Pet owners who are out all day want to see their dog or cat, talk to it and reward it.
We want to sell an indoor pet camera that stores dry treats and throws them when told to by phone.

1. Volume is 60,000 a year. It is a mid-priced product, so cost matters, but not above reliability.
2. It fits within 160 mm wide, 85 mm deep and 300 mm high, not counting the supply plug.
3. It weighs no more than 1.2 kg empty.
4. It stores at least 0.8 litre of treats. Allow 6.7 N for their weight. The store keeps them fresh and stays closed if the full product is turned over.
5. It takes dry treats from 7 to 25 mm across. The owner adapts it to his treats without tools.
6. It throws one treat at a time, over three lengths chosen on the phone. From the floor, a 25 mm treat flies no farther than 1.4 m on the shortest throw and at least 1.8 m on the longest.
7. It lasts 10,000 throws without service.
8. It gives a 1080p picture over 160 degrees, by day and in the dark, with two-way speech, over 2.4 GHz home wireless.
9. It runs from a 5 V, 2 A (10 W) supply with a USB-C plug, and never draws more than that.
10. Whatever stores the treats comes off without tools and goes in a dishwasher. A treat stuck on its way out can be reached by hand.
11. It stands on a floor or shelf, or hangs on two wall screws.

# The design

**What a two-metre throw costs**

1. **Energy.** I aim for 2 m, at a launch angle of 14°. That needs √(2 × 9.81 / sin 28°) = 6.5 m/s. Paddle, latch pin, a third of the spring and a light treat of 1 g come to about 10 g, so 0.5 × 0.010 × 6.5² = 0.21 J is in motion when the treat leaves. I store 0.30 J and allow a third for friction. A 10 g treat nearly doubles the mass and flies only about half as far.

2. **A spring, drawn slowly.** The throw lasts about 5 ms, so a motor driving it directly would have to give 0.30 / 0.005 = 60 W from a 10 W supply. A pair of spinning rollers could store the energy, but a fixed gap cannot grip both 7 and 25 mm treats. A spring drawn by a gearmotor does both.

3. **Why only 14°.** 45° throws farther for the same energy. But the launcher is 66 mm long, and tilting it that far would lift its exit by 66 × (sin 45° − sin 14°) = 31 mm. Raised as much, the product would stand at the 300 mm limit with nothing to spare, and 14° already reaches 2 m with a light treat.

**Getting treats out of a heap**

4. **A wheel in the hopper's floor.** A plain outlet must be several treats wide or the heap arches over it. Four 25 mm treats are already 100 mm, more than the permitted depth. A drum on a level axis, with 28 mm pockets, would be 64 mm tall where flat vanes take 14 mm, and the product would reach about 319 mm. So a wheel turns about an upright axis in a 64 mm well, under a 33° cone. Two soft vanes fold round a trapped treat, and a soft arm reaches up to z 190 to break arches.

5. **Feed torque.** Dragging the whole 6.7 N at a friction of 1 and a mean radius of 21 mm takes 0.14 N m. The 25 mm gearmotor gives 0.39 N m steadily. The arm's drag comes on top and must be tested.

6. **Counting.** The wheel turns until one of five light beams across the chute sees a treat fall. It moves in steps of about 4 mm at its rim, with pauses of 0.15 s: in the 0.1 s that a treat takes to fall 46 mm to the beams, a rim turning steadily at 21 rpm would move on by π × 64 × 21 / 60 × 0.1 = 7 mm and could push out a second one. A 25 mm treat then takes about 5 s on average. A square insert in the spout has windows for four treat sizes, and the owner turns the right one toward the well. Two round 7 mm treats pass abreast through a square of 7 × (1 + 1 / √2) = 12 mm, so the smallest window is 10 mm. The beams are 5.3 mm apart, since at 8 mm the smallest treats could slip between them. Each phototransistor also catches some of its neighbours' light, so the counting of the smallest must be tested.

**Three lengths from one spring**

7. **Spring.** It has 1.1 mm wire, 11 mm outside, 12 coils and 1.1 N/mm. Fitted 6 mm short of free, it pushes 6.6 N at rest and 26.4 N at 18 mm draw: (6.6 + 26.4) / 2 × 18 = 297 mJ. Draws of 13, 15.5 and 18 mm should throw a light treat about 1.2, 1.6 and 2 m.

8. **Cam with three claws.** A crank gives one stroke only. Three claws of different lengths each draw a latch pin in the paddle, which slips under the claw's round tip. Turning backward lifts the pin over the claws and so selects the throw. Involute flanks keep the lever at 10.5 mm: 26.4 × 10.5 = 0.28 N m. With greased friction I estimate 0.37 N m against 0.39 rated. That margin is thin, so claws, pin and rod are greased for life. The torque must be measured before release; above 0.39 N m the motor needs a stronger gearbox.

9. **Stopping the paddle.** It runs on a 4 mm rod into a 7 mm ring of microcellular polyurethane. 0.20 J over 4 mm is 50 N on average, and I estimate a peak near 90 N. Three gusseted lugs take it into the rear chassis. The blow is off the paddle's centre of mass, so its head is deep and its blade only 1.5 mm thick.

**A clear way for a 25 mm treat**

10. At its foot the chute is 27.6 mm wide and about 26 mm deep, taken square to its lean, and the exit is about 27 mm clear. The chute's foot leans forward, so treats land ahead of the drawn paddle. The launcher's floor is a hinged door in the underside, opened by hand to clear a jam. The paddle may then stand drawn and could strike a finger, so the door still needs a catch, not yet in the model, that blocks the paddle before the door can open. Turning the cam back is not enough, since a jammed treat can hold the paddle drawn.

**Camera beside the thrower**

11. The image sensor sits on the main board, 18 mm behind the front face, as the M12 lens needs. The lens stands slightly proud, so the panel does not crop its 160°. A switched filter and two infrared lamps serve at night, and a tube in front of the lamps keeps most of their light from the lens. The speaker faces left, away from the microphone.

12. **Supply.** Logic 0.6 A, lamps 0.22 A, light barrier 0.05 A, feed 0.74 A and the cam's holding current 0.2 A add up to 1.81 A. The launch motor is limited to 0.89 A, and takes only its holding current beside the feed. The speaker at its full 1.5 W would add at least 1.5 / 5 = 0.3 A and pass 2 A, so the controller holds it to 0.5 W while a motor runs. At an efficiency of 80% that adds 0.5 / 0.8 / 5 = 0.13 A and makes 1.94 A. The filter's coil, another 5 / 30 = 0.17 A, waits until the motor stops.

13. **Leads.** All run outside the treats' path, and none crosses a moving joint. Each inside the body ends in a keyed plug at the main board, save the antenna's, which goes to the radio module's own jack. The light barrier's emitters take 5 V from the outer two of four pins, so a two-pin lead plugged in there by mistake cannot bridge them.

**A store that washes and stays shut**

14. The hopper is copolyester, held by two tabs. Once they are squeezed, it lifts off with its wheel. Inside it is about 138 × 66 mm with 100 mm mean depth, or 0.9 litre. A silicone O-ring, squeezed 12%, should hold the lid with 18 N. Turned over, treats and lid pull with about 7 N.

**Making**

- Housing, chassis, hopper, paddle, mount and windows: injection moulded, which 60,000 a year repays. Visible walls are plumb, so side slides form them and draft goes inside.
- ABS for the skin; PC-ABS for chassis, panel and launch tube; acetal for sliding and struck pieces; PP for wheel and insert, with TPE vanes moulded over the wheel.
- Cam and feed coupling: sintered. The cam is then hardened, because the pin slips off it under load.
- Heat sink: die-cast aluminium.
- Two springs: coiled from stainless wire. Six circuit boards: FR4.
- Bumper and microphone boot: moulded. Foot mat, thermal pad and speaker gasket: die-cut.
- Bought: two gearmotors, dowel pins, O-ring, lens and holder, speaker, antenna, connectors, screws.

**Assembly and service**

1. Build the launcher on its mount: motor, sensor, cam, bumper, paddle, rod, then tube.
2. Fit feed motor, coupling, launcher and side grille to the rear chassis.
3. Close the chassis with seven screws. Add light barrier, main board, heat sink and antenna.
4. Plug in the leads and fit the front panel.
5. Lower the shell on and drive two screws. Add the base plate with six, then the mat.
6. Snap the wheel into the hopper's floor, hang the insert in its spout, and fit hopper and lid. Test radio, picture, sound and all three throws.

The owner removes lid, insert and hopper, and opens the jam door. Anything deeper starts at the two screws under the hopper or the six under the mat.

**Check against the brief**

1. Volume: processes suit it. Cost: not costed, which must be done before tools are ordered.
2. Size: met, 145.1 × 74.2 (over the lens) × 268.7 mm.
3. Mass: met, about 1.0 kg.
4. Store: volume met, 0.9 litre. Freshness: to be tested, since the lid seals but the outlet stays open to the chute; unless treats keep in spite of that, the spout must get a flap. The lid's hold: to be tested, as is that of the hopper's two hooks, which bear hopper, lid and treats when the product is turned over.
5. Treat sizes: met, with four windows and at least 26 mm clear all the way. Jams: to be tested, since a 25 mm treat has only 1 mm to spare at the chute's foot, which must be deepened if one sticks.
6. Lengths: about 1.2, 1.6 and 2 m with a light treat, to be tested; missed with a 10 g treat, which flies only about 1 m on the longest throw. Before release the launcher must be tilted to 35°, where that treat reaches 2 × 0.20 / 0.019 × sin 70° / 9.81 = 2.0 m (to be tested, since with 40% lost to friction instead of a third it is only 1.8 m), and the product grows by 66 × (sin 35° − sin 14°) = 22 mm to 291 mm. A 1 g treat then flies twice as far, so the shortest draw, and the chute's foot with it, must be worked out afresh to keep a light 25 mm treat within 1.4 m. One treat at a time: missed for flat ones of every size, since two thinner than half their window's height, which is 5 mm at the smallest window and 9.5 mm at the 19 mm one, can pass it one on the other. Missed too for round ones of 18 mm: two pass the largest window, 27.6 mm wide and 35 mm high, aslant, since it leaves their centres √(9.6² + 17²) = 19.5 mm apart. To be tested for the rest. Before release these treats need lower windows, in a second insert, their heights to be found by test. Neither change is in the model yet: it still has the launcher at 14° and one insert.
7. 10,000 throws: to be tested, and the weakest point. I estimate about 50 MPa at the root of the paddle's sleeve, which is about what acetal bears for that life. With nothing in hand, the sleeve must be thickened, inside a wider spring, or the bumper lengthened. An empty throw is worst, so the paddle normally waits for a treat. The spring has only about 10% in hand against fatigue.
8. Picture, speech and radio: to be tested. Processor and image sensor must be chosen before boards are ordered.
9. Supply: to be tested. It draws up to 1.94 A, with the sound held to 0.5 W while a motor runs.
10. Removal: met. Jam access: met in the launcher, through a door of about 28 × 43 mm, which still needs its catch for the paddle; the chute above it, about 70 mm long, takes only a finger from the top, to be tested. If that can't free a treat, the chute needs its own door. Dishwasher: to be tested.
11. Standing and hanging: met, on a 138 × 66 mm mat or two keyholes. These carry (9.8 + 6.7) / 2 = 8.3 N each when full, or 8.3 / (4 × 2.5) = 0.8 MPa, where ABS bears roughly 10 for years.

design.py (build123d, millimetres) builds the pieces and their assembly, and ends with product, the parts list, where each made piece names the folder of its shop programs. Its other words: bodies: what moves as one, the first standing still; joins: how the copies of a body hold; joints: a tree, each at 0 in the pose drawn; after: joints that move first; holds_by: the pair that keeps a setting, or hand, or load; lifted: off the floor for this move; stops: copies that meet at the end of a range; followers: pushed along until they touch; springs: their two ends; cables: drawn only; order: each copy with the way it comes from, and how far; show: about six seconds of the product at work; in_place: wound, tied or threaded where it sits; limbs: a latch, tab or flap that bends as part of its piece; carries: the load of its use; yearly: how many are made in a year; spec: the ratings, loads, sizes and flows of such a product; drives: what moves each axis; tools: tool points with their payload. Part 1 of 3:

FILE: design.py
"""Pet camera with a treat hopper, a stirring feed wheel and a cam-drawn spring launcher."""
import math

from build123d import *


# Body
WIDTH, DEPTH, HEIGHT, CORNER = 145.1, 73.2, 268.7, 16
SIDE, FRONT = WIDTH / 2, -DEPTH / 2
BASE_TOP, SEAM, RIM = 3.2, 135.3, 266
SKIN_FOOT = BASE_TOP + 0.15
DRAFT, GAP = 0.5, 0.2
WALL_ROOT, RIB_ROOT = 1.2, 0.6  # inside radii of mouldings: half the wall between walls, a quarter at ribs and bosses
SHELL_WALL, COLLAR_WALL, DECK, DECK_TOP = 2.5, 2.0, 121.3, 123.8
KEYHOLES = [(x, 106) for x in (-45, 45)]  # for wall screws 90 apart

# Hopper, lid and insert
HOPPER_WALL, FLOOR_WALL, FLOOR_SLOPE, FLOOR_APEX = 2.7, 3.4, 33, 123.2
WELL_R, WELL_WALL, WELL_UNDER, WELL_FLOOR, WELL_EYE = 32, 2, 126.6, 128.8, 14.1
SPOUT_X, SPOUT_BORE, SPOUT_FOOT, SPOUT_TOP, DROP = 48.2, 31.8, DECK_TOP + 0.6, 168, 29
SLIP_X, SLIP_DROP = (18, SPOUT_X - SPOUT_BORE / 2), 3
INSERT_WALL, INSERT_WINDOWS = 1.8, [(27.6, 35), (19, 19), (13, 13), (10, 10)]  # wide and high, for treats of 18 to 25, 12 to 17, 9 to 11 and 7 to 8
TAB_WIDTH, TAB_SLIT, TAB_ROOT, TAB_KNEE, TAB_FACE, TAB_BACK = 17.5, 1.1, 165.2, 154.8, 70.2, 68.6
GRIP_RIBS, GRIP_PITCH, GRIP_RIB = 7, 2.5, 1.4
CATCH_WIDTH, CATCH_LOW, CATCH_TOP = 20.6, 125.9, 130.9
NOTCH_WIDTH, NOTCH_FOOT = 24, 257.3
FINS_X, FINS_Y, HOOK, TAB_STOP = (-45, 45), (-14, 14), 1.3, 66.1
SKIRT_FOOT, SKIRT_WALL, SEAL_Z, SEAL_CORD, SEAL_GROOVE = 251.8, 3.3, 255, 2.62, (2.3, 3.3)  # the groove's depth from the hopper's wall, and its width

# Front panel
PANEL_WIDTH, PANEL_TOP, PANEL_CORNER, PANEL_RIM, PANEL_DRAFT = 102.7, 49.3, 11, 1.25, 1
PANEL_BACK, PANEL_RIM_END, PANEL_EDGE = FRONT + 2, FRONT + 7, PANEL_WIDTH / 2
OPTICS_Z, LENS_X, STATUS_X, NIGHT_X, LIGHT_X = 31.4, -33.3, -15, -1.2, 11.5
BEZEL_D, LENS_D, GLASS_D, NIGHT_D, BAR = 16.4, 14, 10.6, 11, (3, 8.2)
LENS_THREAD = (5.8, 13.5)
MOUTH_LEFT, SILL, CHUTE_END = 22, 17, -24.2
SHUT_OFF = 4
HOLE_D, GRILLE_GRID, GRILLE_Z = 1.3, (2.53, 2.6, 40, 5), 9.8
PANEL_SCREWS, PANEL_LUG, POST_D, SPIGOT = [(-54.5, 11), (57, 34), (-54.5, 36), (57, 11)], 2, 5, 0.8

# Side grille, power inlet and speaker
VENT_WIDTH, VENT_TOP, VENT_CORNER, VENT_BACK = 30.4, 80, 5, -SIDE + 2
VENT_GRID, VENT_Z = (2.6, 2.5, 11, 30), 41.6
USB_Z, USB_WINDOW, RESET_Z, RESET_D = 12.8, (15, 4.8), 18.7, 2
SOCKET_FACE, SOCKET_SCREWS, PLUG_LENGTH = -65, [(y, 18.5) for y in (-9.3, 9.3)], 24.8
TONGUE_X, TONGUES_Y, TONGUE_WIDTH, TONGUE_FOOT = (VENT_BACK - 0.6, VENT_BACK + 0.6), (-8.5, 8.5), 8, 2.2
SPEAKER_Z, SPEAKER_SIZE, SPEAKER_CORNER, SPEAKER_SPAN, SPEAKER_SEAT, GASKET, GASKET_RIM = 52, (20, 38), 6, 45, -65, 1.5, 3

# Base
MAT, MAT_INSET, PLATE_FOOT, WELL_SEAT, CHASSIS_FOOT = 1, 3.5, 0.6, 3.6, 5.6
BASE_SCREWS_X, DECK_SCREWS_X = (-53, -33, 61), (18.5, -36)

# Chassis
INNER, PLATE, RIB, WEB, OVERSIZE = 13.5, 16, 2.5, 1.8, 6
CHASSIS_LEFT, CHASSIS_RIGHT, CHASSIS_LOW, CHASSIS_HIGH = -61, 68.5, 6.2, 120.8
BAY_LEFT, BAY_RIGHT, BAY_TOP, CAM_BAY, WING, WING_X, SHORT_WING = -12.5, 53.5, 50.3, (10, 62), 32.8, 56, 26
CLOSING_SCREWS = [(-44, 110), (59.5, 56), (-44, 62), (-44, 14.5), (-24, 78), (19, 112), (59.5, 78)]
SHORT_WINGS_Z, CORNER_WEBS_Z, TIE_WEB_Z, UPPER_WEB_Z, LEAD_GAP = (22.5, 48, 66, 90, 110), (20, 44), 111.5, 100.5, (74, 94)
GRILLE_PROPS_Z, WIRE_GUIDE, CRADLE_X, CRADLE_Z = (33, 65.4), (0, 80), -50, 70
EAR_FACE, GRILLE_EARS = INNER - 2, [(-55, 57), (-55, 72)]
LUG_FACE, LUG_WIDTH, GUSSET, MOUNT_LUG, TUBE_LUGS = INNER - 2.6, 11, 9, (-19, 15.5), [(58.5, 22.5), (58.5, 40)]
CHUTE_BENDS, CHUTE_KNEE, CHUTE_LEAN, BARRIER_Z, BEAM_PITCH, BARRIER_FACE = ((96, CHASSIS_HIGH), (84, 114)), 67, 4.6, 80, 5.3, 19.6

# Feed
FEED_FACE, SHELF, DOME_D, DOME_TOP = CHASSIS_HIGH - RIB, 14, 28, 124.9
COUPLING_D, COUPLING_HUB, COUPLING_Z, WING_WIDTH, WING_POINT, WING_LAND = 10.2, 7, (120.9, DOME_TOP, 132.5), 2.2, 1.4, 0.15
JOURNAL_D, JOURNAL_FOOT, JOURNAL_TOP, JOURNAL_BARB, FINGER, FINGER_SLIT = 13.2, 125.2, 134.5, 0.9, 3.2, 0.9
SOCKET_ROOF, STEM_D, STEM_BORE, STEM_FOOT, SLEEVE = COUPLING_Z[2] + 0.5, 8.4, 4.8, 136.9, 1.2
VANE_R, VANE_Z, VANE_ROOT, VANE_TIP = 31.2, (WELL_FLOOR + 0.5, 143), 3.6, 2.4
STEM_TOP, STIRRER_FOOT, STIRRER_LENGTH, STIRRER_WIDTH, STIRRER_ANGLE = 171.5, 161, 36.5, 10, 45

# Launcher: s runs back along the sloping floor from its crest at the sill, h stands square to it
SLOPE, CREST, STROKE, OVERRUN = 14, PANEL_BACK, 19.5, 4
DRAWS = (13, 15.5, 18)
TUBE_LEFT, TUBE_RIGHT, TUBE_WALL, TUBE_FRONT, TUBE_REAR, TUBE_FOOT, TUBE_TOP = 20, 52.2, 2, -24, 33.2, 3.3, 50
BARREL_X, BARREL_H, THROAT_REAR, THROAT_LIP, TROUGH_FLAT, TROUGH_SLOPE = (TUBE_LEFT + TUBE_RIGHT) / 2, 28, 12.5, 43, 8, 30
PADDLE_S, PADDLE_T, PADDLE_WIDTH, PADDLE_GROOVES, PADDLE_PITCH, VISOR, VISOR_T, PADDLE_RIB = 25, 1.5, 26.8, 4, 7.6, 13, 1.1, 1.2
ROD_X, ROD_H, ROD, SLEEVE_D, SLEEVE_ROOT, HEAD_S, HEAD_X, BRIDGE = 14.2, 9, (4, 60), 8.4, 1, (18.5, PADDLE_S), (8.1, TUBE_LEFT - 0.25), 7.4
SPRING_D, SPRING_WIRE, SPRING_COILS, SPRING_FITTED, SPRING_FREE = 11, 1.1, 12, 37.5, 43.5
BUMPER, BUMPER_D, END_WALL, TRAY_H, ANVIL_TOP, SEAT_TOP = 7, 10.8, 3.5, (1, 3.2), 13.8, 21
ANVIL_S, SPRING_SEAT = HEAD_S[0] - BUMPER, HEAD_S[1] + SPRING_FITTED
ROD_S = SPRING_SEAT + END_WALL + 0.5 - ROD[1]
SLEEVE_WAIST = (HEAD_S[0] + SPRING_SEAT - STROKE) / 2
PIN_S, PIN_H, PIN, PIN_LIFT = 30.5, 18.5, (4, 12), 4
PIN_SPRING_D, PIN_SPRING_WIRE, PIN_SPRING_COILS, PIN_SPRING_FITTED, PIN_SPRING_FREE = 3.2, 0.3, 8, 8.5, 10.5
BASE_R, CORE_R, NECK_R, CLAW_NECK, CLAW_TIP, CAM_HUB, CAM_X, REST = 10.5, 8.2, 13.2, 3.2, 1, 8.4, (0.6, 4.6, 7.6), 8
CAM = (PIN_S - PIN[0] / 2, PIN_H + BASE_R)
WHEEL_R, WHEEL_T, RAMP, RAMP_R, FLAG_R, FLAG_END, FLAG_ARCS, SWITCH_ANGLE = 22.5, 1.6, 4.2, 11, 18.3, -3.1, (32, 26, 20), -8
MOUNT_FACE, MOUNT_BACK, MOUNT_FRONT, MOUNT_TOP, MOTOR_FACE, MOTOR_WALL = -3.5, -6, -26.5, 53.5, -2, 2.2
GEARBOX_SCREWS, POST_END, LEDGE_S = [(16.5, -5.2), (54.5, 40.4)], 12, (21, 36)
DOOR_WIDTH, DOOR_FRONT, DOOR_FOOT, DOOR_HINGE, DOOR_PIN, DOOR_KNUCKLE, DOOR_LUGS = 27.6, -23.4, 1.4, (20, 3.4), 2.4, 3.8, (-19, -14)

# Boards
MAIN_X, MAIN_Z, MAIN_BACK, MAIN_T = (-59, -11), (16.4, 117), -16.8, 1.6
MAIN_SCREWS, POST_HOLE = [(-55, 21), (-16, 21), (-55, 113), (-24, 113)], POST_D + 0.6
LAMP_X, LAMP_Z, LAMP_BACK, LAMP_T, LAMP_SCREWS = (-22.5, 16), (5.6, 44), -27.6, 1.0, [(-9.5, 40.5), (12, 40.5), (-10, 20)]
LAMP_PADS, EMITTERS_X, EMITTER_TOP, PIPE_D = [(-9.7 - 1.5 * k, 7.4) for k in range(8)], (-2.3, 2.3), 0.9, 3.6
HOLDER_SCREWS, HOLDER_HEIGHT, COIL = [(LENS_X + x, OPTICS_Z) for x in (-10, 10)], 11, (12, 8.5, 8)
MICROPHONE, PROCESSOR, RADIO, BOOT_SEAT = (-13.9, 12.4), (-30, 64), (-33, 100), 2
SINK_X, SINK_Z, SINK_BACK, SINK_T, SINK_SCREWS = (-45, 17), (51.5, 90.5), -21.1, 2, [(-6, 67), (-6, 85), (10, 76)]
FIN_COUNT, FIN_PITCH, FIN_ROOT, FIN_HEIGHT, PAD_SIZE, PAD_T = 8, 8, 2.5, 9.5, 10, 2.5
SOCKET_BOARD, SOCKET_T = ((-13, 13), (6.4, 26)), 1.2
SENSOR_BOARD, SENSOR_T, SENSOR_SCREWS = ((-9.5, 9.5), (-12, 4.5)), 1.0, [(x, -8) for x in (-6, 6)]
BARRIER_BOARD, BARRIER_T, BARRIER_SCREWS, BEAMS = ((-13, 13), (-14, 4)), 1.6, [(x, -10) for x in (-9, 9)], [(k * BEAM_PITCH, 0) for k in range(-2, 3)]
EYE_LIFT, EYE_LEGS, EYE_HOLE = 0.6, (-1.27, 1.27), 0.9
SENSOR_PADS, POWER_PADS = [(x, -9.8) for x in (-1.9, 0, 1.9)], [(y, 23.8) for y in (-2.5, 0, 2.5)]
RECEIVER_PADS, EMITTER_PADS = [(x, -12) for x in (-1.9, 0, 1.9)], [(x, -12) for x in (1, -1)]
PLUGS_X, ANTENNA, BOARD_CORNER, BOARD_HOLE = -54.5, (34, 105), 2, 2.4
JST = {"PH": (2, 5.95, 5, 6.6), "GH": (1.25, 4.5, 4.25, 4.2)}  # pitch, length over the pins' span, depth, height
# Series, pins, place, and the angle from upright. The emitters take the outer two of four pins, so that no two-pin lead can meet their 5 V
PLUGS = {"power": ("PH", 3, (PLUGS_X, 49), 0), "launch": ("PH", 2, (PLUGS_X, 60.5), 0), "index": ("GH", 3, (PLUGS_X, 70.5), 0),
         "speaker": ("GH", 2, (PLUGS_X, 79), 0), "receiver": ("GH", 3, (PLUGS_X, 87.5), 0), "feed": ("PH", 2, (PLUGS_X, 97.5), 0),
         "emitter": ("GH", 4, (-15.3, 97), 0), "filter": ("GH", 2, (-15.3, 38), 0), "lamps": ("GH", 8, (-27.5, 19.9), 90)}

# Bought screws (d, length, head d, head height) and the faces of the 25 mm gearmotor
CASE_SCREW, BOARD_SCREW, GEARBOX_SCREW, MOTOR_SCREW = (2.9, 9.5, 5.5, 2.4), (2.2, 6.5, 4.2, 1.8), (2.9, 25, 5.5, 2.4), (3, 6, 5.6, 2.4)
MOTOR_BOX, MOTOR_CAN, MOTOR_BUSH, MOTOR_HOLES, MOTOR_TAG = (25, 25), (24.4, 31), (7, 2.5), (-8.5, 8.5), 2.4
SHAFT_D, SHAFT_FLAT, SHAFT_SHOULDER, SHAFT_END = 4, 1.5, 2.6, 12

MAIN_FACE, LAMP_FACE = MAIN_BACK - MAIN_T, LAMP_BACK - LAMP_T
LAUNCHER = Location((0, CREST, SILL), (-SLOPE, 0, 0))
CUT, STANDING = Mode.SUBTRACT, (Align.CENTER, Align.CENTER, Align.MIN)


def tan(degrees):
    return math.tan(math.radians(degrees))


def polar(r, degrees, about=(0, 0)):
    return about[0] + r * math.cos(math.radians(degrees)), about[1] + r * math.sin(math.radians(degrees))


def span(middle, size):
    return middle - size / 2, middle + size / 2


def grid(pattern, z):
    """Spots of a (pitch across, pitch up, columns, rows) pattern, centred at height z."""
    across_pitch, up_pitch, columns, rows = pattern
    return [((i - (columns - 1) / 2) * across_pitch, z + (k - (rows - 1) / 2) * up_pitch) for i in range(columns) for k in range(rows)]


def sloped(s, h):
    """The y and z of a point of the launcher."""
    return polar(h, 90 - SLOPE, polar(s, -SLOPE, (CREST, SILL)))


def turn(point, degrees):
    """A point turned about the origin."""
    return polar(point[1], degrees + 90, polar(point[0], degrees))


def sloped_bar(s, h):
    return [sloped(s[0], h[0]), sloped(s[1], h[0]), sloped(s[1], h[1]), sloped(s[0], h[1])]


def floor_z(y, h=0.0):
    """The height at y of the launcher's floor, or of a line h above it."""
    return SILL - (y - CREST) * tan(SLOPE) + h / math.cos(math.radians(SLOPE))


def across(axis, at):
    """The sketch plane square to an axis; it shows (y, z), (x, z) or (x, y)."""
    return {"x": Plane.YZ.offset(at), "y": Plane.XZ.offset(-at), "z": Plane.XY.offset(at)}[axis]


def drafted(sketch, to, angle=DRAFT, mode=Mode.ADD):
    """Extrudes a sketch as far as the coordinate `to`, its walls leaning in by the draft angle."""
    solids = []
    for face in sketch.sketch.faces():
        axis = Vector([abs(round(v)) for v in face.normal_at()])
        way = axis * (to - face.center().dot(axis))
        seat = Plane(face.center(), z_dir=way)
        flat = seat.to_local_coords(face)
        flat = flat if flat.normal_at().Z > 0 else -flat
        solid = Solid.extrude_taper(flat, (0, 0, way.length), angle) if angle else Solid.extrude(flat, (0, 0, way.length))
        solids.append((solid if solid.center().Z > 0 else solid.mirror(Plane.XY)).moved(seat.location))
    add(solids, mode=mode)


def block(axis, start, end, u, v, angle=DRAFT, mode=Mode.ADD, radius=0.0):
    """A rectangular pad or pocket over the ranges u and v."""
    with BuildSketch(across(axis, start)) as sketch:
        with Locations((sum(u) / 2, sum(v) / 2)):
            Rectangle(abs(u[1] - u[0]), abs(v[1] - v[0]))
        if radius:
            fillet(sketch.vertices(), radius)
    drafted(sketch, end, angle, mode)


def prism(axis, start, end, corners, angle=DRAFT, mode=Mode.ADD, radius=0.0):
    """A pad or pocket with a polygon's outline."""
    with BuildSketch(across(axis, start)) as sketch:
        Polygon(*corners, align=None)
        if radius:
            fillet(sketch.vertices(), radius)
    drafted(sketch, end, angle, mode)


def rounds(axis, start, end, spots, d, angle=DRAFT, mode=Mode.ADD):
    """Round bosses or pockets."""
    plane, depth = across(axis, start), abs(end - start)
    way = Vector([abs(v) for v in plane.z_dir]) * (end - start)
    with Locations([Plane(plane.from_local_coords(spot), z_dir=way) for spot in spots]):
        if angle:
            Cone(d / 2, d / 2 - depth * tan(angle), depth, align=STANDING, mode=mode)
        else:
            Cylinder(d / 2, depth, align=STANDING, mode=mode)


def holes(axis, start, end, spots, d, lead=0.0):
    """Plain holes, with a lead-in chamfer at their start."""
    rounds(axis, start, end, spots, d, 0, CUT)
    if lead:
        rounds(axis, start, start + math.copysign(lead, end - start), spots, d + 2 * lead, 45, CUT)


def pilots(axis, start, end, spots, screw):
    """Cored holes for thread-forming screws."""
    d = round(0.8 * screw[0], 1) + 0.06
    rounds(axis, start, end, spots, d, DRAFT, CUT)
    rounds(axis, start, start + math.copysign(0.35, end - start), spots, d + 0.6, 45, CUT)


def bosses(axis, start, end, spots, d, angle=DRAFT, root=RIB_ROOT):
    """Round bosses with a radius at the root."""
    plane, height = across(axis, start), abs(end - start)
    way = Vector([abs(v) for v in plane.z_dir]) * (end - start)
    with BuildPart(mode=Mode.PRIVATE) as boss:
        turned([(0, -0.5), (d / 2 + root, -0.5), (d / 2 + root, 0), (d / 2, 0, root), (d / 2 - height * tan(angle), height), (0, height)])
    with Locations([Plane(plane.from_local_coords(spot), z_dir=way) for spot in spots]):
        add(boss.part)


def round_inside(piece, radius, where=lambda middle: True, room=False):
    """Rounds the sharp inside corners that a piece has so far, or those that a room will leave in it; `where` chooses among them by their middles."""
    normals, sense = {}, 1 if room else -1
    for face in piece.faces():
        for edge in face.edges():
            normals.setdefault(edge, []).append(face.normal_at(edge @ 0.5))
    fillet([edge for edge, sides in normals.items() if sense * sides[0].cross(sides[-1]).dot(edge % 0.5) > 0.45 and where(edge @ 0.5)], radius)


def plan(z, inset=0.0):
    """The body's outline."""
    with BuildSketch(across("z", z)) as sketch:
        RectangleRounded(WIDTH - 2 * inset, DEPTH - 2 * inset, CORNER - inset)
    return sketch


def arch(axis, at, half, foot, top, radius):
    """A centred outline with round upper corners."""
    with BuildSketch(across(axis, at)) as sketch:
        with Locations((0, (foot + top) / 2)):
            Rectangle(2 * half, top - foot)
        fillet(sketch.vertices().group_by(Axis.Y)[-1], radius)
    return sketch


def d_shape(z, d, flat):
    """A round with a flat on +x."""
    with BuildSketch(across("z", z)) as sketch:
        Circle(d / 2)
        with Locations((flat + d / 2, 0)):
            Rectangle(d, d, mode=CUT)
    return sketch


def trough(half, lift=0.0):
    """The x and h of the launcher's floor, whose raised sides put treats one behind the other."""
    rise = (half - TROUGH_FLAT / 2) * tan(TROUGH_SLOPE)
    return [(BARREL_X + x, h + lift) for x, h in ((-half, rise), (-TROUGH_FLAT / 2, 0), (TROUGH_FLAT / 2, 0), (half, rise))]


def turned(corners, mode=Mode.ADD):
    """A polygon of (r, z), revolved about z; a third number rounds its corner."""
    with BuildSketch(Plane.XZ) as sketch:
        Polygon(*[corner[:2] for corner in corners], align=None)
        for r, z, radius in (corner for corner in corners if len(corner) > 2):
            fillet(sketch.vertices().sort_by_distance((r, z))[0], radius)
    revolve(sketch.sketch, Axis.Z, mode=mode)


def ear(start, screw_at):
    """A lug that is screwed to the rear chassis plate."""
    x, z = screw_at
    root = INNER - EAR_FACE + 2 * (abs(x - start) - 4) * tan(DRAFT)
    block("x", start, x + math.copysign(4.5, x - start), span((EAR_FACE + INNER) / 2, root), span(z, 9))
    holes("y", INNER, EAR_FACE, [screw_at], 3.3)


def lug(start, screw_at):
    """A slotted lug between two gussets, which carries the launcher's recoil into the rear chassis plate."""
    x, z = screw_at
    tip = x + math.copysign(4.5, x - start)
    with BuildPart(mode=Mode.PRIVATE) as channel:
        block("x", start, tip, (LUG_FACE - GUSSET, INNER), span(z, LUG_WIDTH))
        block("x", tip, start, (LUG_FACE - GUSSET - 1, LUG_FACE), span(z, LUG_WIDTH - 3.6), mode=CUT, radius=0.8)
        prism("z", *span(z, LUG_WIDTH), [(start, LUG_FACE - GUSSET), (tip, LUG_FACE - 1), (tip, INNER), (start, INNER)], 0, Mode.INTERSECT)
        holes("y", INNER, LUG_FACE - 1, [screw_at], 3.3)
        block("x", tip, x, (LUG_FACE - 2, INNER + 1), span(z, 3.3), 0, CUT)
    add(channel.part)


# ---------------------------------------------------------------- hopper

def cone_z(r, under=0.0):
    """The height of the hopper's floor, or of a cone that far under it."""
    return FLOOR_APEX + r * tan(FLOOR_SLOPE) - under / math.cos(math.radians(FLOOR_SLOPE))


def spout_square(size):
    return span(SPOUT_X, size), span(0, size)


def hopper_room():
    """The cone ends in a flat well, in which the feed wheel turns; the well opens sideways, down a short slip, into the spout."""
    with BuildPart() as room:
        drafted(plan(RIM, HOPPER_WALL), SPOUT_FOOT)
        turned([(0, 0), (90, 0), (90, cone_z(90)), (0, cone_z(0))], CUT)
        # The spout's collar, faced off for the insert's brim
        collar = spout_square(SPOUT_BORE + 2 * WELL_WALL + 0.4)
        block("z", WELL_FLOOR, SPOUT_TOP + 3, *collar, mode=CUT, radius=WELL_WALL)
        round_inside(room, WALL_ROOT, lambda at: SEAM < at.Z < SPOUT_TOP + 2.5, room=True)
        block("z", SPOUT_TOP + 4, SPOUT_TOP, *collar)
        turned([(0, WELL_FLOOR), (WELL_R - 0.04, WELL_FLOOR, WELL_WALL / 2), (WELL_R + 0.1, cone_z(WELL_R) + 1), (0, cone_z(WELL_R) + 1)])
        block("z", SPOUT_TOP + 1, SPOUT_FOOT - 1, *spout_square(SPOUT_BORE), radius=WELL_WALL / 2 + 0.2)
        block("z", SPOUT_TOP + 1, WELL_FLOOR, (0, SPOUT_X), span(0, SPOUT_BORE))
        prism("y", *span(0, SPOUT_BORE - 0.8), [(SLIP_X[0], WELL_FLOOR), (SLIP_X[1] + 0.5, WELL_FLOOR - SLIP_DROP), (SLIP_X[1] + 0.5, WELL_FLOOR)], 0)
        rounds("z", WELL_FLOOR, WELL_UNDER, [(0, 0)], WELL_EYE, 0)
    return room.part


def hopper_vault():
    """The room under the floor, round the well and the spout."""
    well, spout = WELL_R + WELL_WALL, SPOUT_BORE + 2 * WELL_WALL + 0.4
    with BuildPart() as room:
        drafted(plan(SEAM, HOPPER_WALL), cone_z(90))
        drafted(plan(SEAM, -2), SPOUT_FOOT - 2, 0)
        turned([(0, WELL_UNDER), (SLIP_X[0], WELL_UNDER), *[(r, cone_z(r, FLOOR_WALL)) for r in (SLIP_X[0], 90)], (90, HEIGHT), (0, HEIGHT)], CUT)
        block("z", SPOUT_TOP, WELL_UNDER, (SLIP_X[0] + 7, SPOUT_X + spout / 2), span(0, spout), mode=CUT, radius=WELL_WALL)
        round_inside(room, WELL_WALL / 2, lambda at: at.Z > SEAM + 0.1, room=True)
        turned([(0, WELL_UNDER), (WELL_R, WELL_UNDER, WELL_WALL / 2), (WELL_R + 0.1, SPOUT_FOOT), (well - 0.1, SPOUT_FOOT),
                (well + 0.05, cone_z(well + 0.05, FLOOR_WALL), WELL_WALL / 2), (well + 2, cone_z(well + 2, FLOOR_WALL)), (well + 2, HEIGHT), (0, HEIGHT)], CUT)
        block("z", SPOUT_TOP, SPOUT_FOOT, *spout_square(spout), mode=CUT, radius=WELL_WALL)
        prism("y", *span(0, spout - 1), [(SLIP_X[0] + 3, WELL_UNDER), (SLIP_X[1] - 4, SPOUT_FOOT), (SLIP_X[1], SPOUT_FOOT), (SLIP_X[1], WELL_UNDER)], 0, CUT)
    return room.part


def make_hopper():
    with BuildPart() as hopper:
        drafted(plan(SPOUT_FOOT - 1), RIM, 0)
        add(hopper_vault(), mode=CUT)
        chamfer(hopper.faces().filter_by(Plane.XY).sort_by(Axis.Z)[-2].outer_wire().edges(), 0.3)
        for way in (-1, 1):
            # Latch tab: slit free, sunk into the wall, ribbed for the finger, with a hook for the shell's window
            block("x", way * SIDE, way * TAB_BACK, span(0, TAB_WIDTH + 2 * TAB_SLIT), (SEAM - 1, TAB_ROOT), 0, CUT)
            tip, catch = CATCH_LOW + 0.3, CATCH_TOP - 0.15
            side = [(TAB_BACK, tip), (TAB_FACE - 0.4, tip), (TAB_FACE + HOOK, catch - 0.8), (TAB_FACE + HOOK, catch), (TAB_FACE, catch),
                    (TAB_FACE, TAB_KNEE), (SIDE, TAB_ROOT), (SIDE - 1, TAB_ROOT + 2), (TAB_BACK - 0.4, TAB_ROOT + 2)]
            prism("y", *span(0, TAB_WIDTH), [(way * x, z) for x, z in side], 0)
            for k in range(GRIP_RIBS):
                top = TAB_KNEE - k * GRIP_PITCH
                block("x", way * TAB_FACE, way * (SIDE - 0.1), span(0, TAB_WIDTH), (top - GRIP_RIB, top), 0)
            # Finger notch under the lid
            block("x", way * SIDE, way * (SIDE - 4), span(0, NOTCH_WIDTH), (NOTCH_FOOT, RIM + 5), 0, CUT, 2.5)
            # Fins that centre the hopper in the shell
            edge, end = (half - COLLAR_WALL - 0.25 for half in (-FRONT, SIDE))
            for x in FINS_X:
                block("z", cone_z(58), SEAM, span(x, 1.9), (way * (edge - 4.5), way * (edge + 1)))
                block("z", SEAM, CATCH_TOP - 3, span(x, 1.5), (way * (edge - 4.3), way * edge), 2)
            for y in FINS_Y:
                block("z", cone_z(TAB_STOP), SEAM, (way * (end - 5.5), way * (end + 1)), span(y, 2))
                block("z", SEAM, CATCH_TOP - 3, (way * (end - 5.2), way * end), span(y, 1.4), 2)
            # The well's wall joins the hopper's
            block("z", cone_z(WELL_R + 2), SEAM, span(0, 21), (way * (WELL_R - 1), way * (edge + 1)))
        # A rib on the left and the spout on the right stop the tabs under a hard squeeze
        block("z", cone_z(TAB_STOP), SEAM, (12 - TAB_STOP, -TAB_STOP), span(0, 1.8))
        add(hopper_room(), mode=CUT)
        # Lead-in for the lid's seal
        drafted(plan(RIM, HOPPER_WALL - 0.5), RIM - 1.5, 20, CUT)
    return hopper.part


def seal_wall():
    """How far the hopper's inner wall lies inside the outline at the seal."""
    return HOPPER_WALL + (RIM - SEAL_Z) * tan(DRAFT)


def make_lid():
    depth, width = SEAL_GROOVE
    with BuildPart() as lid:
        drafted(plan(RIM), HEIGHT, 0)
        fillet(lid.edges().group_by(Axis.Z)[-1], 0.8)
        chamfer(lid.edges().group_by(Axis.Z)[0], 0.3)
        drafted(plan(RIM, HOPPER_WALL + GAP), SKIRT_FOOT)
        chamfer(lid.edges().group_by(Axis.Z)[0], 0.5)
        drafted(plan(SKIRT_FOOT, HOPPER_WALL + GAP + SKIRT_WALL), RIM, DRAFT, CUT)
        fillet(lid.faces().filter_by(Plane.XY).sort_by(SortBy.AREA)[-2].edges(), 1)
        # Groove for the seal
        with BuildPart(mode=Mode.PRIVATE) as groove:
            drafted(plan(SEAL_Z - width / 2), SEAL_Z + width / 2, 0)
            drafted(plan(SEAL_Z - width / 2, seal_wall() + depth), SEAL_Z + width / 2, 0, CUT)
        add(groove.part, mode=CUT)
    return lid.part


def make_lid_seal():
    """An O-ring keeps the treats fresh. Squeezed by 12%, it presses with 30 N in all, and so holds the lid with 18 N or more;
    a full hopper turned over asks 7 N"""
    inset = seal_wall() + SEAL_GROOVE[0] / 2
    with BuildPart() as seal:
        with BuildSketch(across("y", 0)) as cord:
            with Locations((SIDE - inset, SEAL_Z)):
                Circle(SEAL_CORD / 2)
        sweep(cord.sketch, plan(SEAL_Z, inset).sketch.wire())
    return seal.part


def make_treat_insert():
    """A roofed square sleeve that hangs in the spout. The owner turns the window for his treats toward the well"""
    outer, brim, eaves = SPOUT_BORE - 2 * GAP, SPOUT_BORE + 2 * WELL_WALL - 0.4, SPOUT_TOP + 1.2
    inner, pitch = outer - 2 * INSERT_WALL, 90 - FLOOR_SLOPE
    with BuildPart() as insert:
        block("z", SPOUT_TOP, SPOUT_FOOT + GAP, span(0, outer), span(0, outer), radius=0.6)
        block("z", SPOUT_TOP, eaves, span(0, brim), span(0, brim), 0)
        block("z", eaves, eaves + (brim / 2 - 2) * tan(FLOOR_SLOPE), span(0, brim), span(0, brim), pitch)
        block("z", SPOUT_FOOT, SPOUT_TOP, *[span(0, inner + 2 * (SPOUT_TOP - SPOUT_FOOT) * tan(DRAFT))] * 2, mode=CUT)
        block("z", SPOUT_TOP, eaves + (brim / 2 - 2) * tan(FLOOR_SLOPE) - 2.2, span(0, inner), span(0, inner), pitch - 3.5, CUT)
        for (wide, high), (axis, way) in zip(INSERT_WINDOWS, (("x", -1), ("y", -1), ("y", 1), ("x", 1))):
            top = WELL_FLOOR - SLIP_DROP + high
            splay = (top - SPOUT_FOOT) * tan(DRAFT)
            prism(axis, 0, way * brim, [(-wide / 2 - splay, SPOUT_FOOT), (wide / 2 + splay, SPOUT_FOOT), (wide / 2, top), (-wide / 2, top)], 0, CUT)
    return insert.part


# ---------------------------------------------------------------- shell and base

def shell_rooms():
    """The rooms under and over the deck."""
    with BuildPart() as lower:
        drafted(plan(SKIN_FOOT, SHELL_WALL), DECK)
        fillet(lower.edges().group_by(Axis.Z)[-1], 0.6)
    with BuildPart() as upper:
        drafted(plan(SEAM, COLLAR_WALL), DECK_TOP)
        fillet(upper.edges().group_by(Axis.Z)[0], 0.6)
    return lower.part, upper.part


def deck_screws():
    return list(zip(DECK_SCREWS_X, (-PLATE, PLATE)))


def base_screws():
    return [(x, y) for x in BASE_SCREWS_X for y in (-PLATE, PLATE)]


def make_shell():
    with BuildPart() as shell:
        drafted(plan(SKIN_FOOT), SEAM, 0)
        chamfer(shell.edges().group_by(Axis.Z)[0] + shell.edges().group_by(Axis.Z)[-1], 0.3)
        add(shell_rooms(), mode=CUT)
        # The way down from the hopper's spout, and the dome over the feed motor's screws
        block("z", DECK_TOP, DECK, *spout_square(DROP), 0, CUT)
        rounds("z", DECK_TOP, DOME_TOP, [(0, 0)], DOME_D + 2, 40)
        rounds("z", DECK, CHASSIS_HIGH + MOTOR_SCREW[3] + GAP, [(0, 0)], DOME_D - 4, 10, CUT)
        holes("z", DECK, DOME_TOP, [(0, 0)], COUPLING_D + 0.8)
        holes("z", DECK_TOP, DECK, deck_screws(), 3.4)
        # Openings for the front panel, the side grille and the hopper's hooks
        drafted(arch("y", FRONT, PANEL_EDGE + GAP, 0, PANEL_TOP + GAP, PANEL_CORNER + GAP), FRONT + 5, 0, CUT)
        drafted(arch("x", -SIDE, VENT_WIDTH / 2 + GAP, 0, VENT_TOP + GAP, VENT_CORNER + GAP), -SIDE + 5, 0, CUT)
        block("x", -SIDE, SIDE, span(0, CATCH_WIDTH), (CATCH_LOW, CATCH_TOP), 0, CUT, 1.2)
        with BuildSketch(across("y", -FRONT)) as keyholes:
            with Locations(*KEYHOLES):
                Circle(4.25)
                with Locations((0, 4)):
                    SlotCenterToCenter(8, 4.2, rotation=90)
        drafted(keyholes, -FRONT - 5, 0, CUT)
    return shell.part


def make_base_plate():
    door = span(BARREL_X, DOOR_WIDTH + 0.6)
    with BuildPart() as base:
        drafted(plan(PLATE_FOOT), BASE_TOP, 0)
        fillet(base.edges().group_by(Axis.Z)[0], 0.6)
        chamfer(base.edges().group_by(Axis.Z)[-1], 0.2)
        drafted(plan(PLATE_FOOT, MAT_INSET - 0.3), MAT, 0, CUT)
        # Lip inside the shell, left out at the front panel, the side grille and the launcher
        drafted(plan(BASE_TOP, SHELL_WALL + GAP), BASE_TOP + 2, 5)
        drafted(plan(BASE_TOP + 2, SHELL_WALL + GAP + 1.5), BASE_TOP, 5, CUT)
        block("z", BASE_TOP + 2, BASE_TOP, span(0, PANEL_WIDTH + 2), (FRONT, FRONT + 6), 0, CUT)
        block("z", BASE_TOP + 2, BASE_TOP, (-SIDE, -SIDE + 6), span(0, VENT_WIDTH + 2), 0, CUT)
        block("z", BASE_TOP + 2, BASE_TOP, (BAY_LEFT, BAY_RIGHT), (-FRONT - 6, -FRONT), 0, CUT)
        block("z", BASE_TOP, BASE_TOP + 2, span(0, PANEL_WIDTH - 6), (PANEL_BACK + GAP, PANEL_BACK + 1.7), 5)
        # Ribs and screw wells
        for y in (-PLATE, PLATE):
            block("z", BASE_TOP, CHASSIS_FOOT - 0.4, BASE_SCREWS_X[:2], span(y, 1.4), 2)
        for x in BASE_SCREWS_X:
            block("z", BASE_TOP, CHASSIS_FOOT - 0.4, span(x, 1.4), (-PLATE, PLATE), 2)
        rounds("z", BASE_TOP, CHASSIS_FOOT, base_screws(), 10, 3)
        rounds("z", PLATE_FOOT, WELL_SEAT, base_screws(), 6.4, 2, CUT)
        holes("z", WELL_SEAT, CHASSIS_FOOT, base_screws(), 3.4)
        # Reliefs for the gate marks of shell and front panel
        for y in ((-FRONT - SHELL_WALL, -FRONT - 0.45), (FRONT + 0.45, PANEL_BACK)):
            block("z", BASE_TOP, BASE_TOP - 0.5, span(0, 9), y, 5, CUT)
        # Grooves for the side grille's tongues
        for y in TONGUES_Y:
            block("z", BASE_TOP, TONGUE_FOOT - 0.5, (TONGUE_X[0] - GAP, TONGUE_X[1] + GAP), span(y, TONGUE_WIDTH + 0.8), 3, CUT)
        # Jam door's opening, with room for its lugs and beds for its pins
        block("z", BASE_TOP, PLATE_FOOT, door, (DOOR_FRONT - 1.9, DOOR_HINGE[0] + 2.6), 0, CUT)
        block("z", BASE_TOP, PLATE_FOOT, span(BARREL_X, DOOR_WIDTH + 5), (DOOR_LUGS[0] - 0.6, DOOR_LUGS[1] + 0.4), 0, CUT)
        holes("x", *span(BARREL_X, DOOR_WIDTH + 5), [DOOR_HINGE], DOOR_PIN + GAP)
        # A dam across the barrel's rear keeps crumbs on the door
        block("z", BASE_TOP, BASE_TOP + 8, span(BARREL_X, DOOR_WIDTH), (DOOR_HINGE[0] + 2.9, DOOR_HINGE[0] + 4.6), 1)
    return base.part


def mat_window():
    return span(BARREL_X, DOOR_WIDTH + 7), (DOOR_FRONT - 3.5, -FRONT)


def make_foot_mat():
    with BuildPart() as mat:
        drafted(plan(0, MAT_INSET), MAT, 0)
        block("z", 0, MAT, *mat_window(), 0, CUT, 2)
    return mat.part


def over_floor(lift):
    """All that lies over the trough, raised by `lift`, or over the sill."""
    with BuildPart(mode=Mode.PRIVATE) as room:
        with BuildSketch(Plane(LAUNCHER * Plane.XZ.location)) as section:
            Polygon(*trough(DOOR_WIDTH, lift), (BARREL_X, 3 * BARREL_H), align=None)
        extrude(section.sketch, DEPTH, both=True)
        block("z", SILL + lift, TUBE_TOP, (TUBE_LEFT, TUBE_RIGHT), (FRONT, -FRONT), 0)
    return room.part


def make_jam_door():
    """The launcher's floor, which drops open to clear a jam or to be wiped"""
    y, sides = DOOR_HINGE[0], span(BARREL_X, DOOR_WIDTH)
    with BuildPart() as door:
        block("z", DOOR_FOOT, SILL, sides, (DOOR_FRONT - 0.15, y))
        with BuildPart(mode=Mode.PRIVATE) as hollow:
            block("z", DOOR_FOOT, SILL, span(BARREL_X, DOOR_WIDTH - 3.6), (DOOR_FRONT, y - 2.6), 1)
            block("z", DOOR_FOOT, SILL, span(BARREL_X, DOOR_WIDTH + 2), (DOOR_FRONT - 2, DOOR_FRONT + 3.2), 1)
            add(over_floor(-1.8), mode=CUT)
        add(hollow.part, mode=CUT)
        # The rib behind the latch stops it from being bent too far
        block("z", SILL, BASE_TOP, span(BARREL_X, 1.5), (DOOR_FRONT + 2.6, DOOR_FRONT + 10))
        add(over_floor(0), mode=CUT)
        prism("x", *sides, [(DOOR_FRONT - 0.2, floor_z(DOOR_FRONT)), (DOOR_FRONT + 1, SILL), (DOOR_FRONT - 0.2, SILL)], 0, CUT)
        rounds("x", *span(BARREL_X, DOOR_WIDTH - 0.3), [DOOR_HINGE], DOOR_KNUCKLE, 0)
        rounds("x", *span(BARREL_X, DOOR_WIDTH + 4.4), [DOOR_HINGE], DOOR_PIN, 0)
        for way in (-1, 1):
            block("z", TUBE_FOOT, DOOR_FOOT, span(BARREL_X + way * (DOOR_WIDTH / 2 + 0.8), 2.6), DOOR_LUGS, 0)
        # Latch: its barb lies on the base plate
        root = floor_z(DOOR_FRONT, -1)
        block("z", root, DOOR_FOOT, span(BARREL_X, 10), (DOOR_FRONT, DOOR_FRONT + 1.2))
        prism("x", *span(BARREL_X, 9.6), [(DOOR_FRONT + 0.3, BASE_TOP + 4.8), (DOOR_FRONT - 2.7, BASE_TOP + 0.7), (DOOR_FRONT - 2.7, BASE_TOP + 0.2),
                                          (DOOR_FRONT - 2, BASE_TOP), (DOOR_FRONT + 0.3, BASE_TOP)], 0)
    return door.part


def make_side_grille():
    half = VENT_WIDTH / 2
    vents = [(y, z) for y, z in grid(VENT_GRID, VENT_Z)
             if not (abs(y) < 9 and abs(z - USB_Z) < 3.9) and math.hypot(y, z - RESET_Z) > 3 and not (abs(y) > 12 and z > VENT_TOP - 3)]
    with BuildPart() as grille:
        drafted(arch("x", -SIDE, half, SKIN_FOOT, VENT_TOP, VENT_CORNER), VENT_BACK + 1.5, DRAFT)
        drafted(arch("x", VENT_BACK + 1.5, half - 1.2, 0, VENT_TOP - 1.2, VENT_CORNER - 1.2), VENT_BACK, DRAFT, CUT)
        with BuildSketch(across("x", -SIDE)) as window:
            with Locations((0, USB_Z)):
                SlotOverall(*USB_WINDOW)
        drafted(window, VENT_BACK, 0, CUT)
        rounds("x", VENT_BACK, SOCKET_FACE - 2.6, [(0, RESET_Z)], RESET_D + 2.4, 1)
        rounds("x", -SIDE, SOCKET_FACE - 2.6, [(0, RESET_Z)], RESET_D, 1, CUT)
        holes("x", -SIDE, VENT_BACK, vents, HOLE_D)
        # Bosses for the socket board and the speaker
        speaker = [(0, z) for z in span(SPEAKER_Z, SPEAKER_SPAN)]
        for seat, spots in ((SOCKET_FACE, SOCKET_SCREWS), (SPEAKER_SEAT, speaker)):
            rounds("x", VENT_BACK - 0.9, seat, spots, 4.8)
            pilots("x", seat, seat - 5.8, spots, BOARD_SCREW)
        # Tongues that carry the plug's push and pull into the base plate
        for y in TONGUES_Y:
            block("x", *TONGUE_X, span(y, TONGUE_WIDTH), (TONGUE_FOOT, SKIN_FOOT + 1.1), 0)
        for spot in GRILLE_EARS:
            ear(VENT_BACK - 0.9, spot)
    return grille.part


# ---------------------------------------------------------------- front panel and camera

def chute(at, grow):
    """The outline of the chute's mouth."""
    right, top = PANEL_EDGE - PANEL_RIM + grow, PANEL_TOP - PANEL_RIM + grow
    with BuildSketch(across("y", at)) as sketch:
        Polygon((MOUTH_LEFT - grow, SILL - grow), (right, SILL - grow), (right, top), (MOUTH_LEFT - grow, top), align=None)
        fillet(sketch.vertices().sort_by(Axis((0, 0, 0), (1, 1, 0)))[-1], PANEL_CORNER - PANEL_RIM + grow)
    return sketch


def chute_dip(y_and_z, mode=Mode.ADD):
    """A side profile across the chute's falling floor, which widens rearward so that the mould's halves shut on a slope there"""
    left, right, lean = MOUTH_LEFT + 0.25, PANEL_EDGE - PANEL_RIM - 0.25, (CHUTE_END - CREST) * tan(SHUT_OFF)
    with BuildPart(mode=Mode.PRIVATE) as dip:
        prism("x", left, right, y_and_z, 0)
        prism("z", 0, PANEL_TOP, [(left + lean, CREST), (right - lean, CREST), (right, CHUTE_END), (left, CHUTE_END)], 0, Mode.INTERSECT)
    add(dip.part, mode=mode)

def make_front_panel():
    hood_y, lip_z, rim_end = CHUTE_END - 1.5, THROAT_LIP + 1.3, PANEL_RIM_END
    with BuildPart() as panel:
        drafted(arch("y", FRONT, PANEL_EDGE, SKIN_FOOT, PANEL_TOP, PANEL_CORNER), rim_end, PANEL_DRAFT)
        drafted(arch("y", rim_end, PANEL_EDGE - PANEL_RIM, 0, PANEL_TOP - PANEL_RIM, PANEL_CORNER - PANEL_RIM), PANEL_BACK, PANEL_DRAFT, CUT)
        drafted(chute(FRONT, PANEL_RIM), CHUTE_END, PANEL_DRAFT)
        # A tube keeps the night lamps' light from the lens
        rounds("y", PANEL_BACK, LAMP_FACE - 1.6, [(NIGHT_X, OPTICS_Z)], NIGHT_D + 5.8, PANEL_DRAFT)
        rounds("y", LAMP_FACE - 1.6, PANEL_BACK, [(NIGHT_X, OPTICS_Z)], NIGHT_D + 3.3, PANEL_DRAFT, CUT)
        round_inside(panel, RIB_ROOT, lambda at: at.Y < rim_end - 1 and at.X < MOUTH_LEFT)
        # Behind the sill the chute's floor falls away in line with the barrel's
        floor = [(CREST, SILL), (CHUTE_END, floor_z(CHUTE_END))]
        prism("x", MOUTH_LEFT - 1, PANEL_EDGE - 0.25, [*[(y, z - PANEL_RIM) for y, z in floor], (CHUTE_END, SILL), (CREST, SILL)], 0)
        drafted(chute(FRONT, 0), CHUTE_END, PANEL_DRAFT, CUT)
        chute_dip([*floor, (CHUTE_END, SILL + 1), (CREST, SILL + 1)], CUT)
        # Ribbed hood with a rolled lip in the chute's roof
        with BuildPart(mode=Mode.PRIVATE) as hood:
            for x in (-PADDLE_PITCH, 0, PADDLE_PITCH):
                block("y", hood_y, hood_y - 5, span(BARREL_X + x - 1.5, 1.7), (lip_z, PANEL_TOP), 1.5)
            prism("x", MOUTH_LEFT, PANEL_EDGE, [(hood_y, lip_z), (hood_y, PANEL_TOP), (hood_y - 5, PANEL_TOP), (hood_y - 3, lip_z + 1)], 0, Mode.INTERSECT)
            block("x", MOUTH_LEFT, PANEL_EDGE, (hood_y, CHUTE_END), (lip_z, PANEL_TOP), 0)
            rounds("x", MOUTH_LEFT, PANEL_EDGE, [(hood_y, lip_z)], 3, 0)
            block("y", hood_y, hood_y - 2.5, (MOUTH_LEFT - 1, PANEL_EDGE), (lip_z + 1, lip_z + 2.2), 2)
            drafted(chute(FRONT, 0.5), CHUTE_END, PANEL_DRAFT, Mode.INTERSECT)
        add(hood.part)
        # Lens bezel, windows and grille
        rounds("y", FRONT, FRONT - 0.4, [(LENS_X, OPTICS_Z)], BEZEL_D, 30)
        with BuildSketch(across("y", FRONT - 1)) as openings:
            with Locations((LENS_X, OPTICS_Z)):
                Circle(LENS_D / 2 + 0.3)
            with Locations((NIGHT_X, OPTICS_Z)):
                Circle(NIGHT_D / 2 + 0.08)
            with Locations((STATUS_X, OPTICS_Z), (LIGHT_X, OPTICS_Z)):
                SlotOverall(BAR[1] + 0.16, BAR[0] + 0.16, rotation=90)
        drafted(openings, PANEL_BACK, 0, CUT)
        holes("y", FRONT, PANEL_BACK + RIB_ROOT, grid(GRILLE_GRID, GRILLE_Z), HOLE_D)
        # Lamp board's bosses, and four lugs behind the shell's wall; the first two sit on spigots of the chassis
        bosses("y", PANEL_BACK, LAMP_FACE, LAMP_SCREWS, 4.9, PANEL_DRAFT)
        pilots("y", LAMP_FACE, PANEL_BACK, LAMP_SCREWS, BOARD_SCREW)
        for x, z in PANEL_SCREWS:
            way = math.copysign(1, x)
            block("y", rim_end, rim_end - PANEL_LUG, (way * (PANEL_EDGE - 1), x + way * 3.2), span(z, 8), 0)
            block("y", rim_end, FRONT + 0.2, (way * (PANEL_EDGE - 1), way * (PANEL_EDGE + 0.06)), span(z, 8))
        holes("y", rim_end, rim_end - PANEL_LUG, PANEL_SCREWS, 2.6)
        rounds("y", rim_end, rim_end - SPIGOT, PANEL_SCREWS[:2], POST_D - 1, 5, CUT)
    return panel.part


def make_bar_window():
    with BuildPart() as window:
        with BuildSketch() as flange:
            SlotOverall(BAR[1] + 2.4, BAR[0] + 2.4, rotation=90)
        drafted(flange, -1.2, 2)
        with BuildSketch() as bar:
            SlotOverall(BAR[1], BAR[0], rotation=90)
        drafted(bar, PANEL_BACK - FRONT)
        fillet(window.edges().group_by(Axis.Z)[-1], 0.3)
    return window.part


def make_infrared_window():
    """A light pipe for each emitter brings its whole beam to the face."""
    with BuildPart() as window:
        rounds("z", 0, -1.2, [(0, 0)], NIGHT_D + 2, 2)
        rounds("z", 0, PANEL_BACK - FRONT, [(0, 0)], NIGHT_D)
        chamfer(window.edges().group_by(Axis.Z)[-1], 0.2)
        # Light pipes
        rounds("z", -1.2, PANEL_BACK - LAMP_FACE + EMITTER_TOP + 0.3, [(x, 0) for x in EMITTERS_X], PIPE_D, 1)
    return window.part


def make_lens():
    """M12 x 0.5 board lens with a total track of 18; z = 0 is the main board's face."""
    nose = MAIN_FACE - FRONT + 0.3
    with BuildPart() as lens:
        turned([(0, LENS_THREAD[0]), (6, LENS_THREAD[0]), (6, LENS_THREAD[1]), (LENS_D / 2, LENS_THREAD[1]), (LENS_D / 2, nose - 0.5), (LENS_D / 2 - 0.5, nose), (GLASS_D / 2, nose),
                (GLASS_D / 2, nose - 0.6), (GLASS_D / 2 + 0.6, nose - 0.6), (GLASS_D / 2 + 0.6, nose - 1.5), (0, nose - 1.5)])
    return lens.part


def make_lens_glass():
    nose = MAIN_FACE - FRONT + 0.3
    with BuildPart() as glass:
        with BuildSketch(Plane.XZ):
            with BuildLine():
                Polyline((0, nose + 0.7), (0, nose - 1.5), (GLASS_D / 2 + 0.6, nose - 1.5), (GLASS_D / 2 + 0.6, nose - 0.6), (GLASS_D / 2, nose - 0.6), (GLASS_D / 2, nose - 0.4))
                TangentArc((0, nose + 0.7), (GLASS_D / 2, nose - 0.4), tangent=(1, 0))
            make_face()
        revolve(axis=Axis.Z)
    return glass.part


def make_lens_holder():
    """Bought M12 x 0.5 holder with screw holes 20 apart; its coil swings the infrared-cut filter aside at night"""
    ears = [(x - LENS_X, 0) for x, _ in HOLDER_SCREWS]
    wide, long, high = COIL
    with BuildPart() as holder:
        block("z", 0, 5, span(0, 16), span(0, 16), 0, radius=1)
        rounds("z", 0, HOLDER_HEIGHT, [(0, 0)], 15, 0)
        block("z", 0, 5, span(0, 20), span(0, 4.6), 0)
        rounds("z", 0, 7, ears, 4.6, 0)
        block("z", 1, high, span(0, wide), (7.6, 7.6 + long), 0, radius=1)
        block("z", 0, 1.8, span(0, 12.6), span(0, 12.6), 0, CUT)
        block("z", 0, 5, span(0, 8), span(0, 7), 0, CUT)
        holes("z", HOLDER_HEIGHT, 5, [(0, 0)], 12)
        pilots("z", 0, 6.2, ears, BOARD_SCREW)
    return holder.part


def make_microphone():
    with BuildPart() as capsule:
        rounds("z", 0, 1.5, [(0, 0)], 4, 0)
        holes("z", 1.5, 1.2, [(0, 0)], 0.8)
    return capsule.part


def make_microphone_boot():
    """Leads sound from five grille holes to the capsule, over which it is stretched"""
    length = LAMP_FACE - PANEL_BACK + 0.85
    with BuildPart() as boot:
        turned([(1.8, 0), (3.5, 0), (3.6, BOOT_SEAT), (5.5, length), (3.3, length), (1.8, BOOT_SEAT)])
    return boot.part


# ---------------------------------------------------------------- chassis

def barrier_spots(spots):
    """The x and z of places on the light barrier's boards."""
    return [(BARREL_X + x, BARRIER_Z + z) for x, z in spots]


def chute_outline(wall):
    """The way down from the deck to the launcher's throat."""
    low, high = span(BARREL_X, TUBE_RIGHT - TUBE_LEFT - 2 * TUBE_WALL - 0.6 + 2 * wall), span(SPOUT_X, DROP + 0.6 + 2 * wall)
    foot, top = BAY_TOP - OVERSIZE - 2 * wall, CHASSIS_HIGH + (0 if wall else OVERSIZE)
    high = high[0], CHASSIS_RIGHT - RIB + 0.9 * wall
    (left_low, left_high), (right_low, right_high) = CHUTE_BENDS
    lean = wall / 5
    return [(low[0], foot), (low[1], foot), (low[1], right_low - lean), (high[1], right_high - lean), (high[1], top), (high[0], top),
            *([] if wall else [(high[0], left_high)]), (low[0], left_low + lean)]


def chute_lean(y, z):
    """The point at height z of a face that leans forward from y at the chute's knee: treats drop clear of the paddle at its shortest draw."""
    return y - CHUTE_LEAN * (CHUTE_KNEE - z) / (CHUTE_KNEE - BAY_TOP), z


def chute_foot(y, width, foot, start, radius=0.0):
    """A wedge from `start` to a leaning face through y, by which the outside of the chute's foot follows its inside."""
    toe, tip = chute_lean(y, foot), chute_lean(y, CHUTE_KNEE + 3)
    with BuildPart(mode=Mode.PRIVATE) as wedge:
        block("y", start, toe[0] - 1, span(BARREL_X, width), (foot, CHUTE_KNEE + 2), 2, radius=1.25 * radius)
        prism("x", 0, SIDE, [tip, toe, (start, foot), (start, tip[1])], 0, Mode.INTERSECT)
        if radius:
            round_inside(wedge, radius, lambda at: at.Y < start - 0.1, room=True)
    return wedge.part


def chute_room(way):
    inner, foot = way * INNER, BAY_TOP - OVERSIZE - 1
    with BuildPart(mode=Mode.PRIVATE) as room:
        prism("y", 0, way * SHORT_WING, chute_outline(0), radius=2)
        prism("x", 0, SIDE, [(inner, CHUTE_KNEE), chute_lean(inner, foot), (0, foot), (0, SEAM), (inner, SEAM)], 0, Mode.INTERSECT)
        round_inside(room, WALL_ROOT, lambda at: at.Y * way > 1, room=True)
    return room.part


def chassis_walls(way):
    """What both halves share: a plate with a room on each side of the chute, and wings that back the shell's walls. way is -1 in front and 1 behind.
    They run past the half's outline, which trims them."""
    inner, outer, left, right = way * INNER, way * PLATE, CHASSIS_LEFT - OVERSIZE, CHASSIS_RIGHT - RIB
    low, high = CHASSIS_LOW + RIB, CHASSIS_HIGH - RIB
    block("y", outer, 0, span(0, WIDTH + 4 * OVERSIZE), (-2 * OVERSIZE, SEAM + OVERSIZE), 0)
    with BuildSketch(across("y", 0)) as rooms:
        Polygon((left, low), (right, low), (right, high), (CHASSIS_LEFT + RIB, high), (CHASSIS_LEFT + RIB, 105), (left, 105), align=None)
        with BuildSketch(mode=CUT):
            Polygon(*chute_outline(RIB), align=None)
        fillet(rooms.vertices(), WALL_ROOT + 0.1)
    drafted(rooms, inner, mode=CUT)
    block("y", outer, way * WING, (-WING_X, WING_X), (high, high + OVERSIZE))
    block("y", outer, way * WING, (WING_X - RIB, WING_X), (BAY_TOP, high + OVERSIZE))
    block("y", outer, way * WING, (TUBE_LEFT - 1.5, WING_X), (PANEL_TOP - 6 if way < 0 else 0, BAY_TOP + RIB))


def chassis_ribs(way):
    """Cradles round the far ends of both motors, short wings, and webs that tie the screw bosses to the walls."""
    inner, outer, right = way * INNER, way * PLATE, CHASSIS_RIGHT
    block("y", inner, way * 4, span(0, MOTOR_CAN[0] + 3), span(CRADLE_Z, WEB))
    block("y", inner, way * 4, span(CRADLE_X, WEB), span(sloped(*CAM)[1], MOTOR_CAN[0] + 3))
    for z in SHORT_WINGS_Z:
        block("y", outer, way * SHORT_WING, (WING_X - 1, right - 1), span(z, WEB))
    block("y", inner, way * 1.5, (CHASSIS_LEFT + 1, -SHELF - 2), span(TIE_WEB_Z, WEB))
    for x, z in CLOSING_SCREWS:
        if x > BAY_RIGHT:
            block("y", inner, way * 1.5, (x, right - 1), span(z, WEB))


def chassis_outline(way):
    """The half's outline, with the bays for the launcher and its cam; it is drafted both ways from the plate's outer face."""
    (cam_right, cam_top), left, right, low, high = CAM_BAY, CHASSIS_LEFT, CHASSIS_RIGHT, CHASSIS_LOW, CHASSIS_HIGH
    corners = [(left, low), (BAY_LEFT, low), (BAY_LEFT, cam_top), (cam_right, cam_top), (cam_right, BAY_TOP), (BAY_RIGHT, BAY_TOP), (BAY_RIGHT, low),
               (right, low), (right, high), (left, high)]
    with BuildPart(mode=Mode.PRIVATE) as outline:
        for end in (0, way * WING):
            prism("y", way * PLATE, end, corners, radius=WALL_ROOT)
    return outline.part


def chassis_seats(way):
    """Beds for the motors; eyes and seats of the light barrier; bosses for the screws of the base plate and the shell's deck."""
    holes("z", *span(CRADLE_Z, 4), [(0, 0)], MOTOR_CAN[0] + 3 * GAP)
    holes("x", *span(CRADLE_X, 4), [sloped(*CAM)], MOTOR_CAN[0] + 3 * GAP)
    holes("y", way * PLATE, way * INNER, barrier_spots(BEAMS), 3.2)
    bosses("y", way * PLATE, way * BARRIER_FACE, barrier_spots(BARRIER_SCREWS), 4.8)
    pilots("y", way * BARRIER_FACE, way * (INNER + 0.7), barrier_spots(BARRIER_SCREWS), BOARD_SCREW)
    feet, head = ([p for p in spots if p[1] == way * PLATE] for spots in (base_screws(), deck_screws()))
    for seat, end, spots in ((CHASSIS_FOOT, CHASSIS_FOOT + 10.5, feet), (DECK, DECK - 10, head)):
        rounds("z", seat, end, spots, 6.2, 0)
        pilots("z", seat, seat + math.copysign(8.5, end - seat), spots, CASE_SCREW)
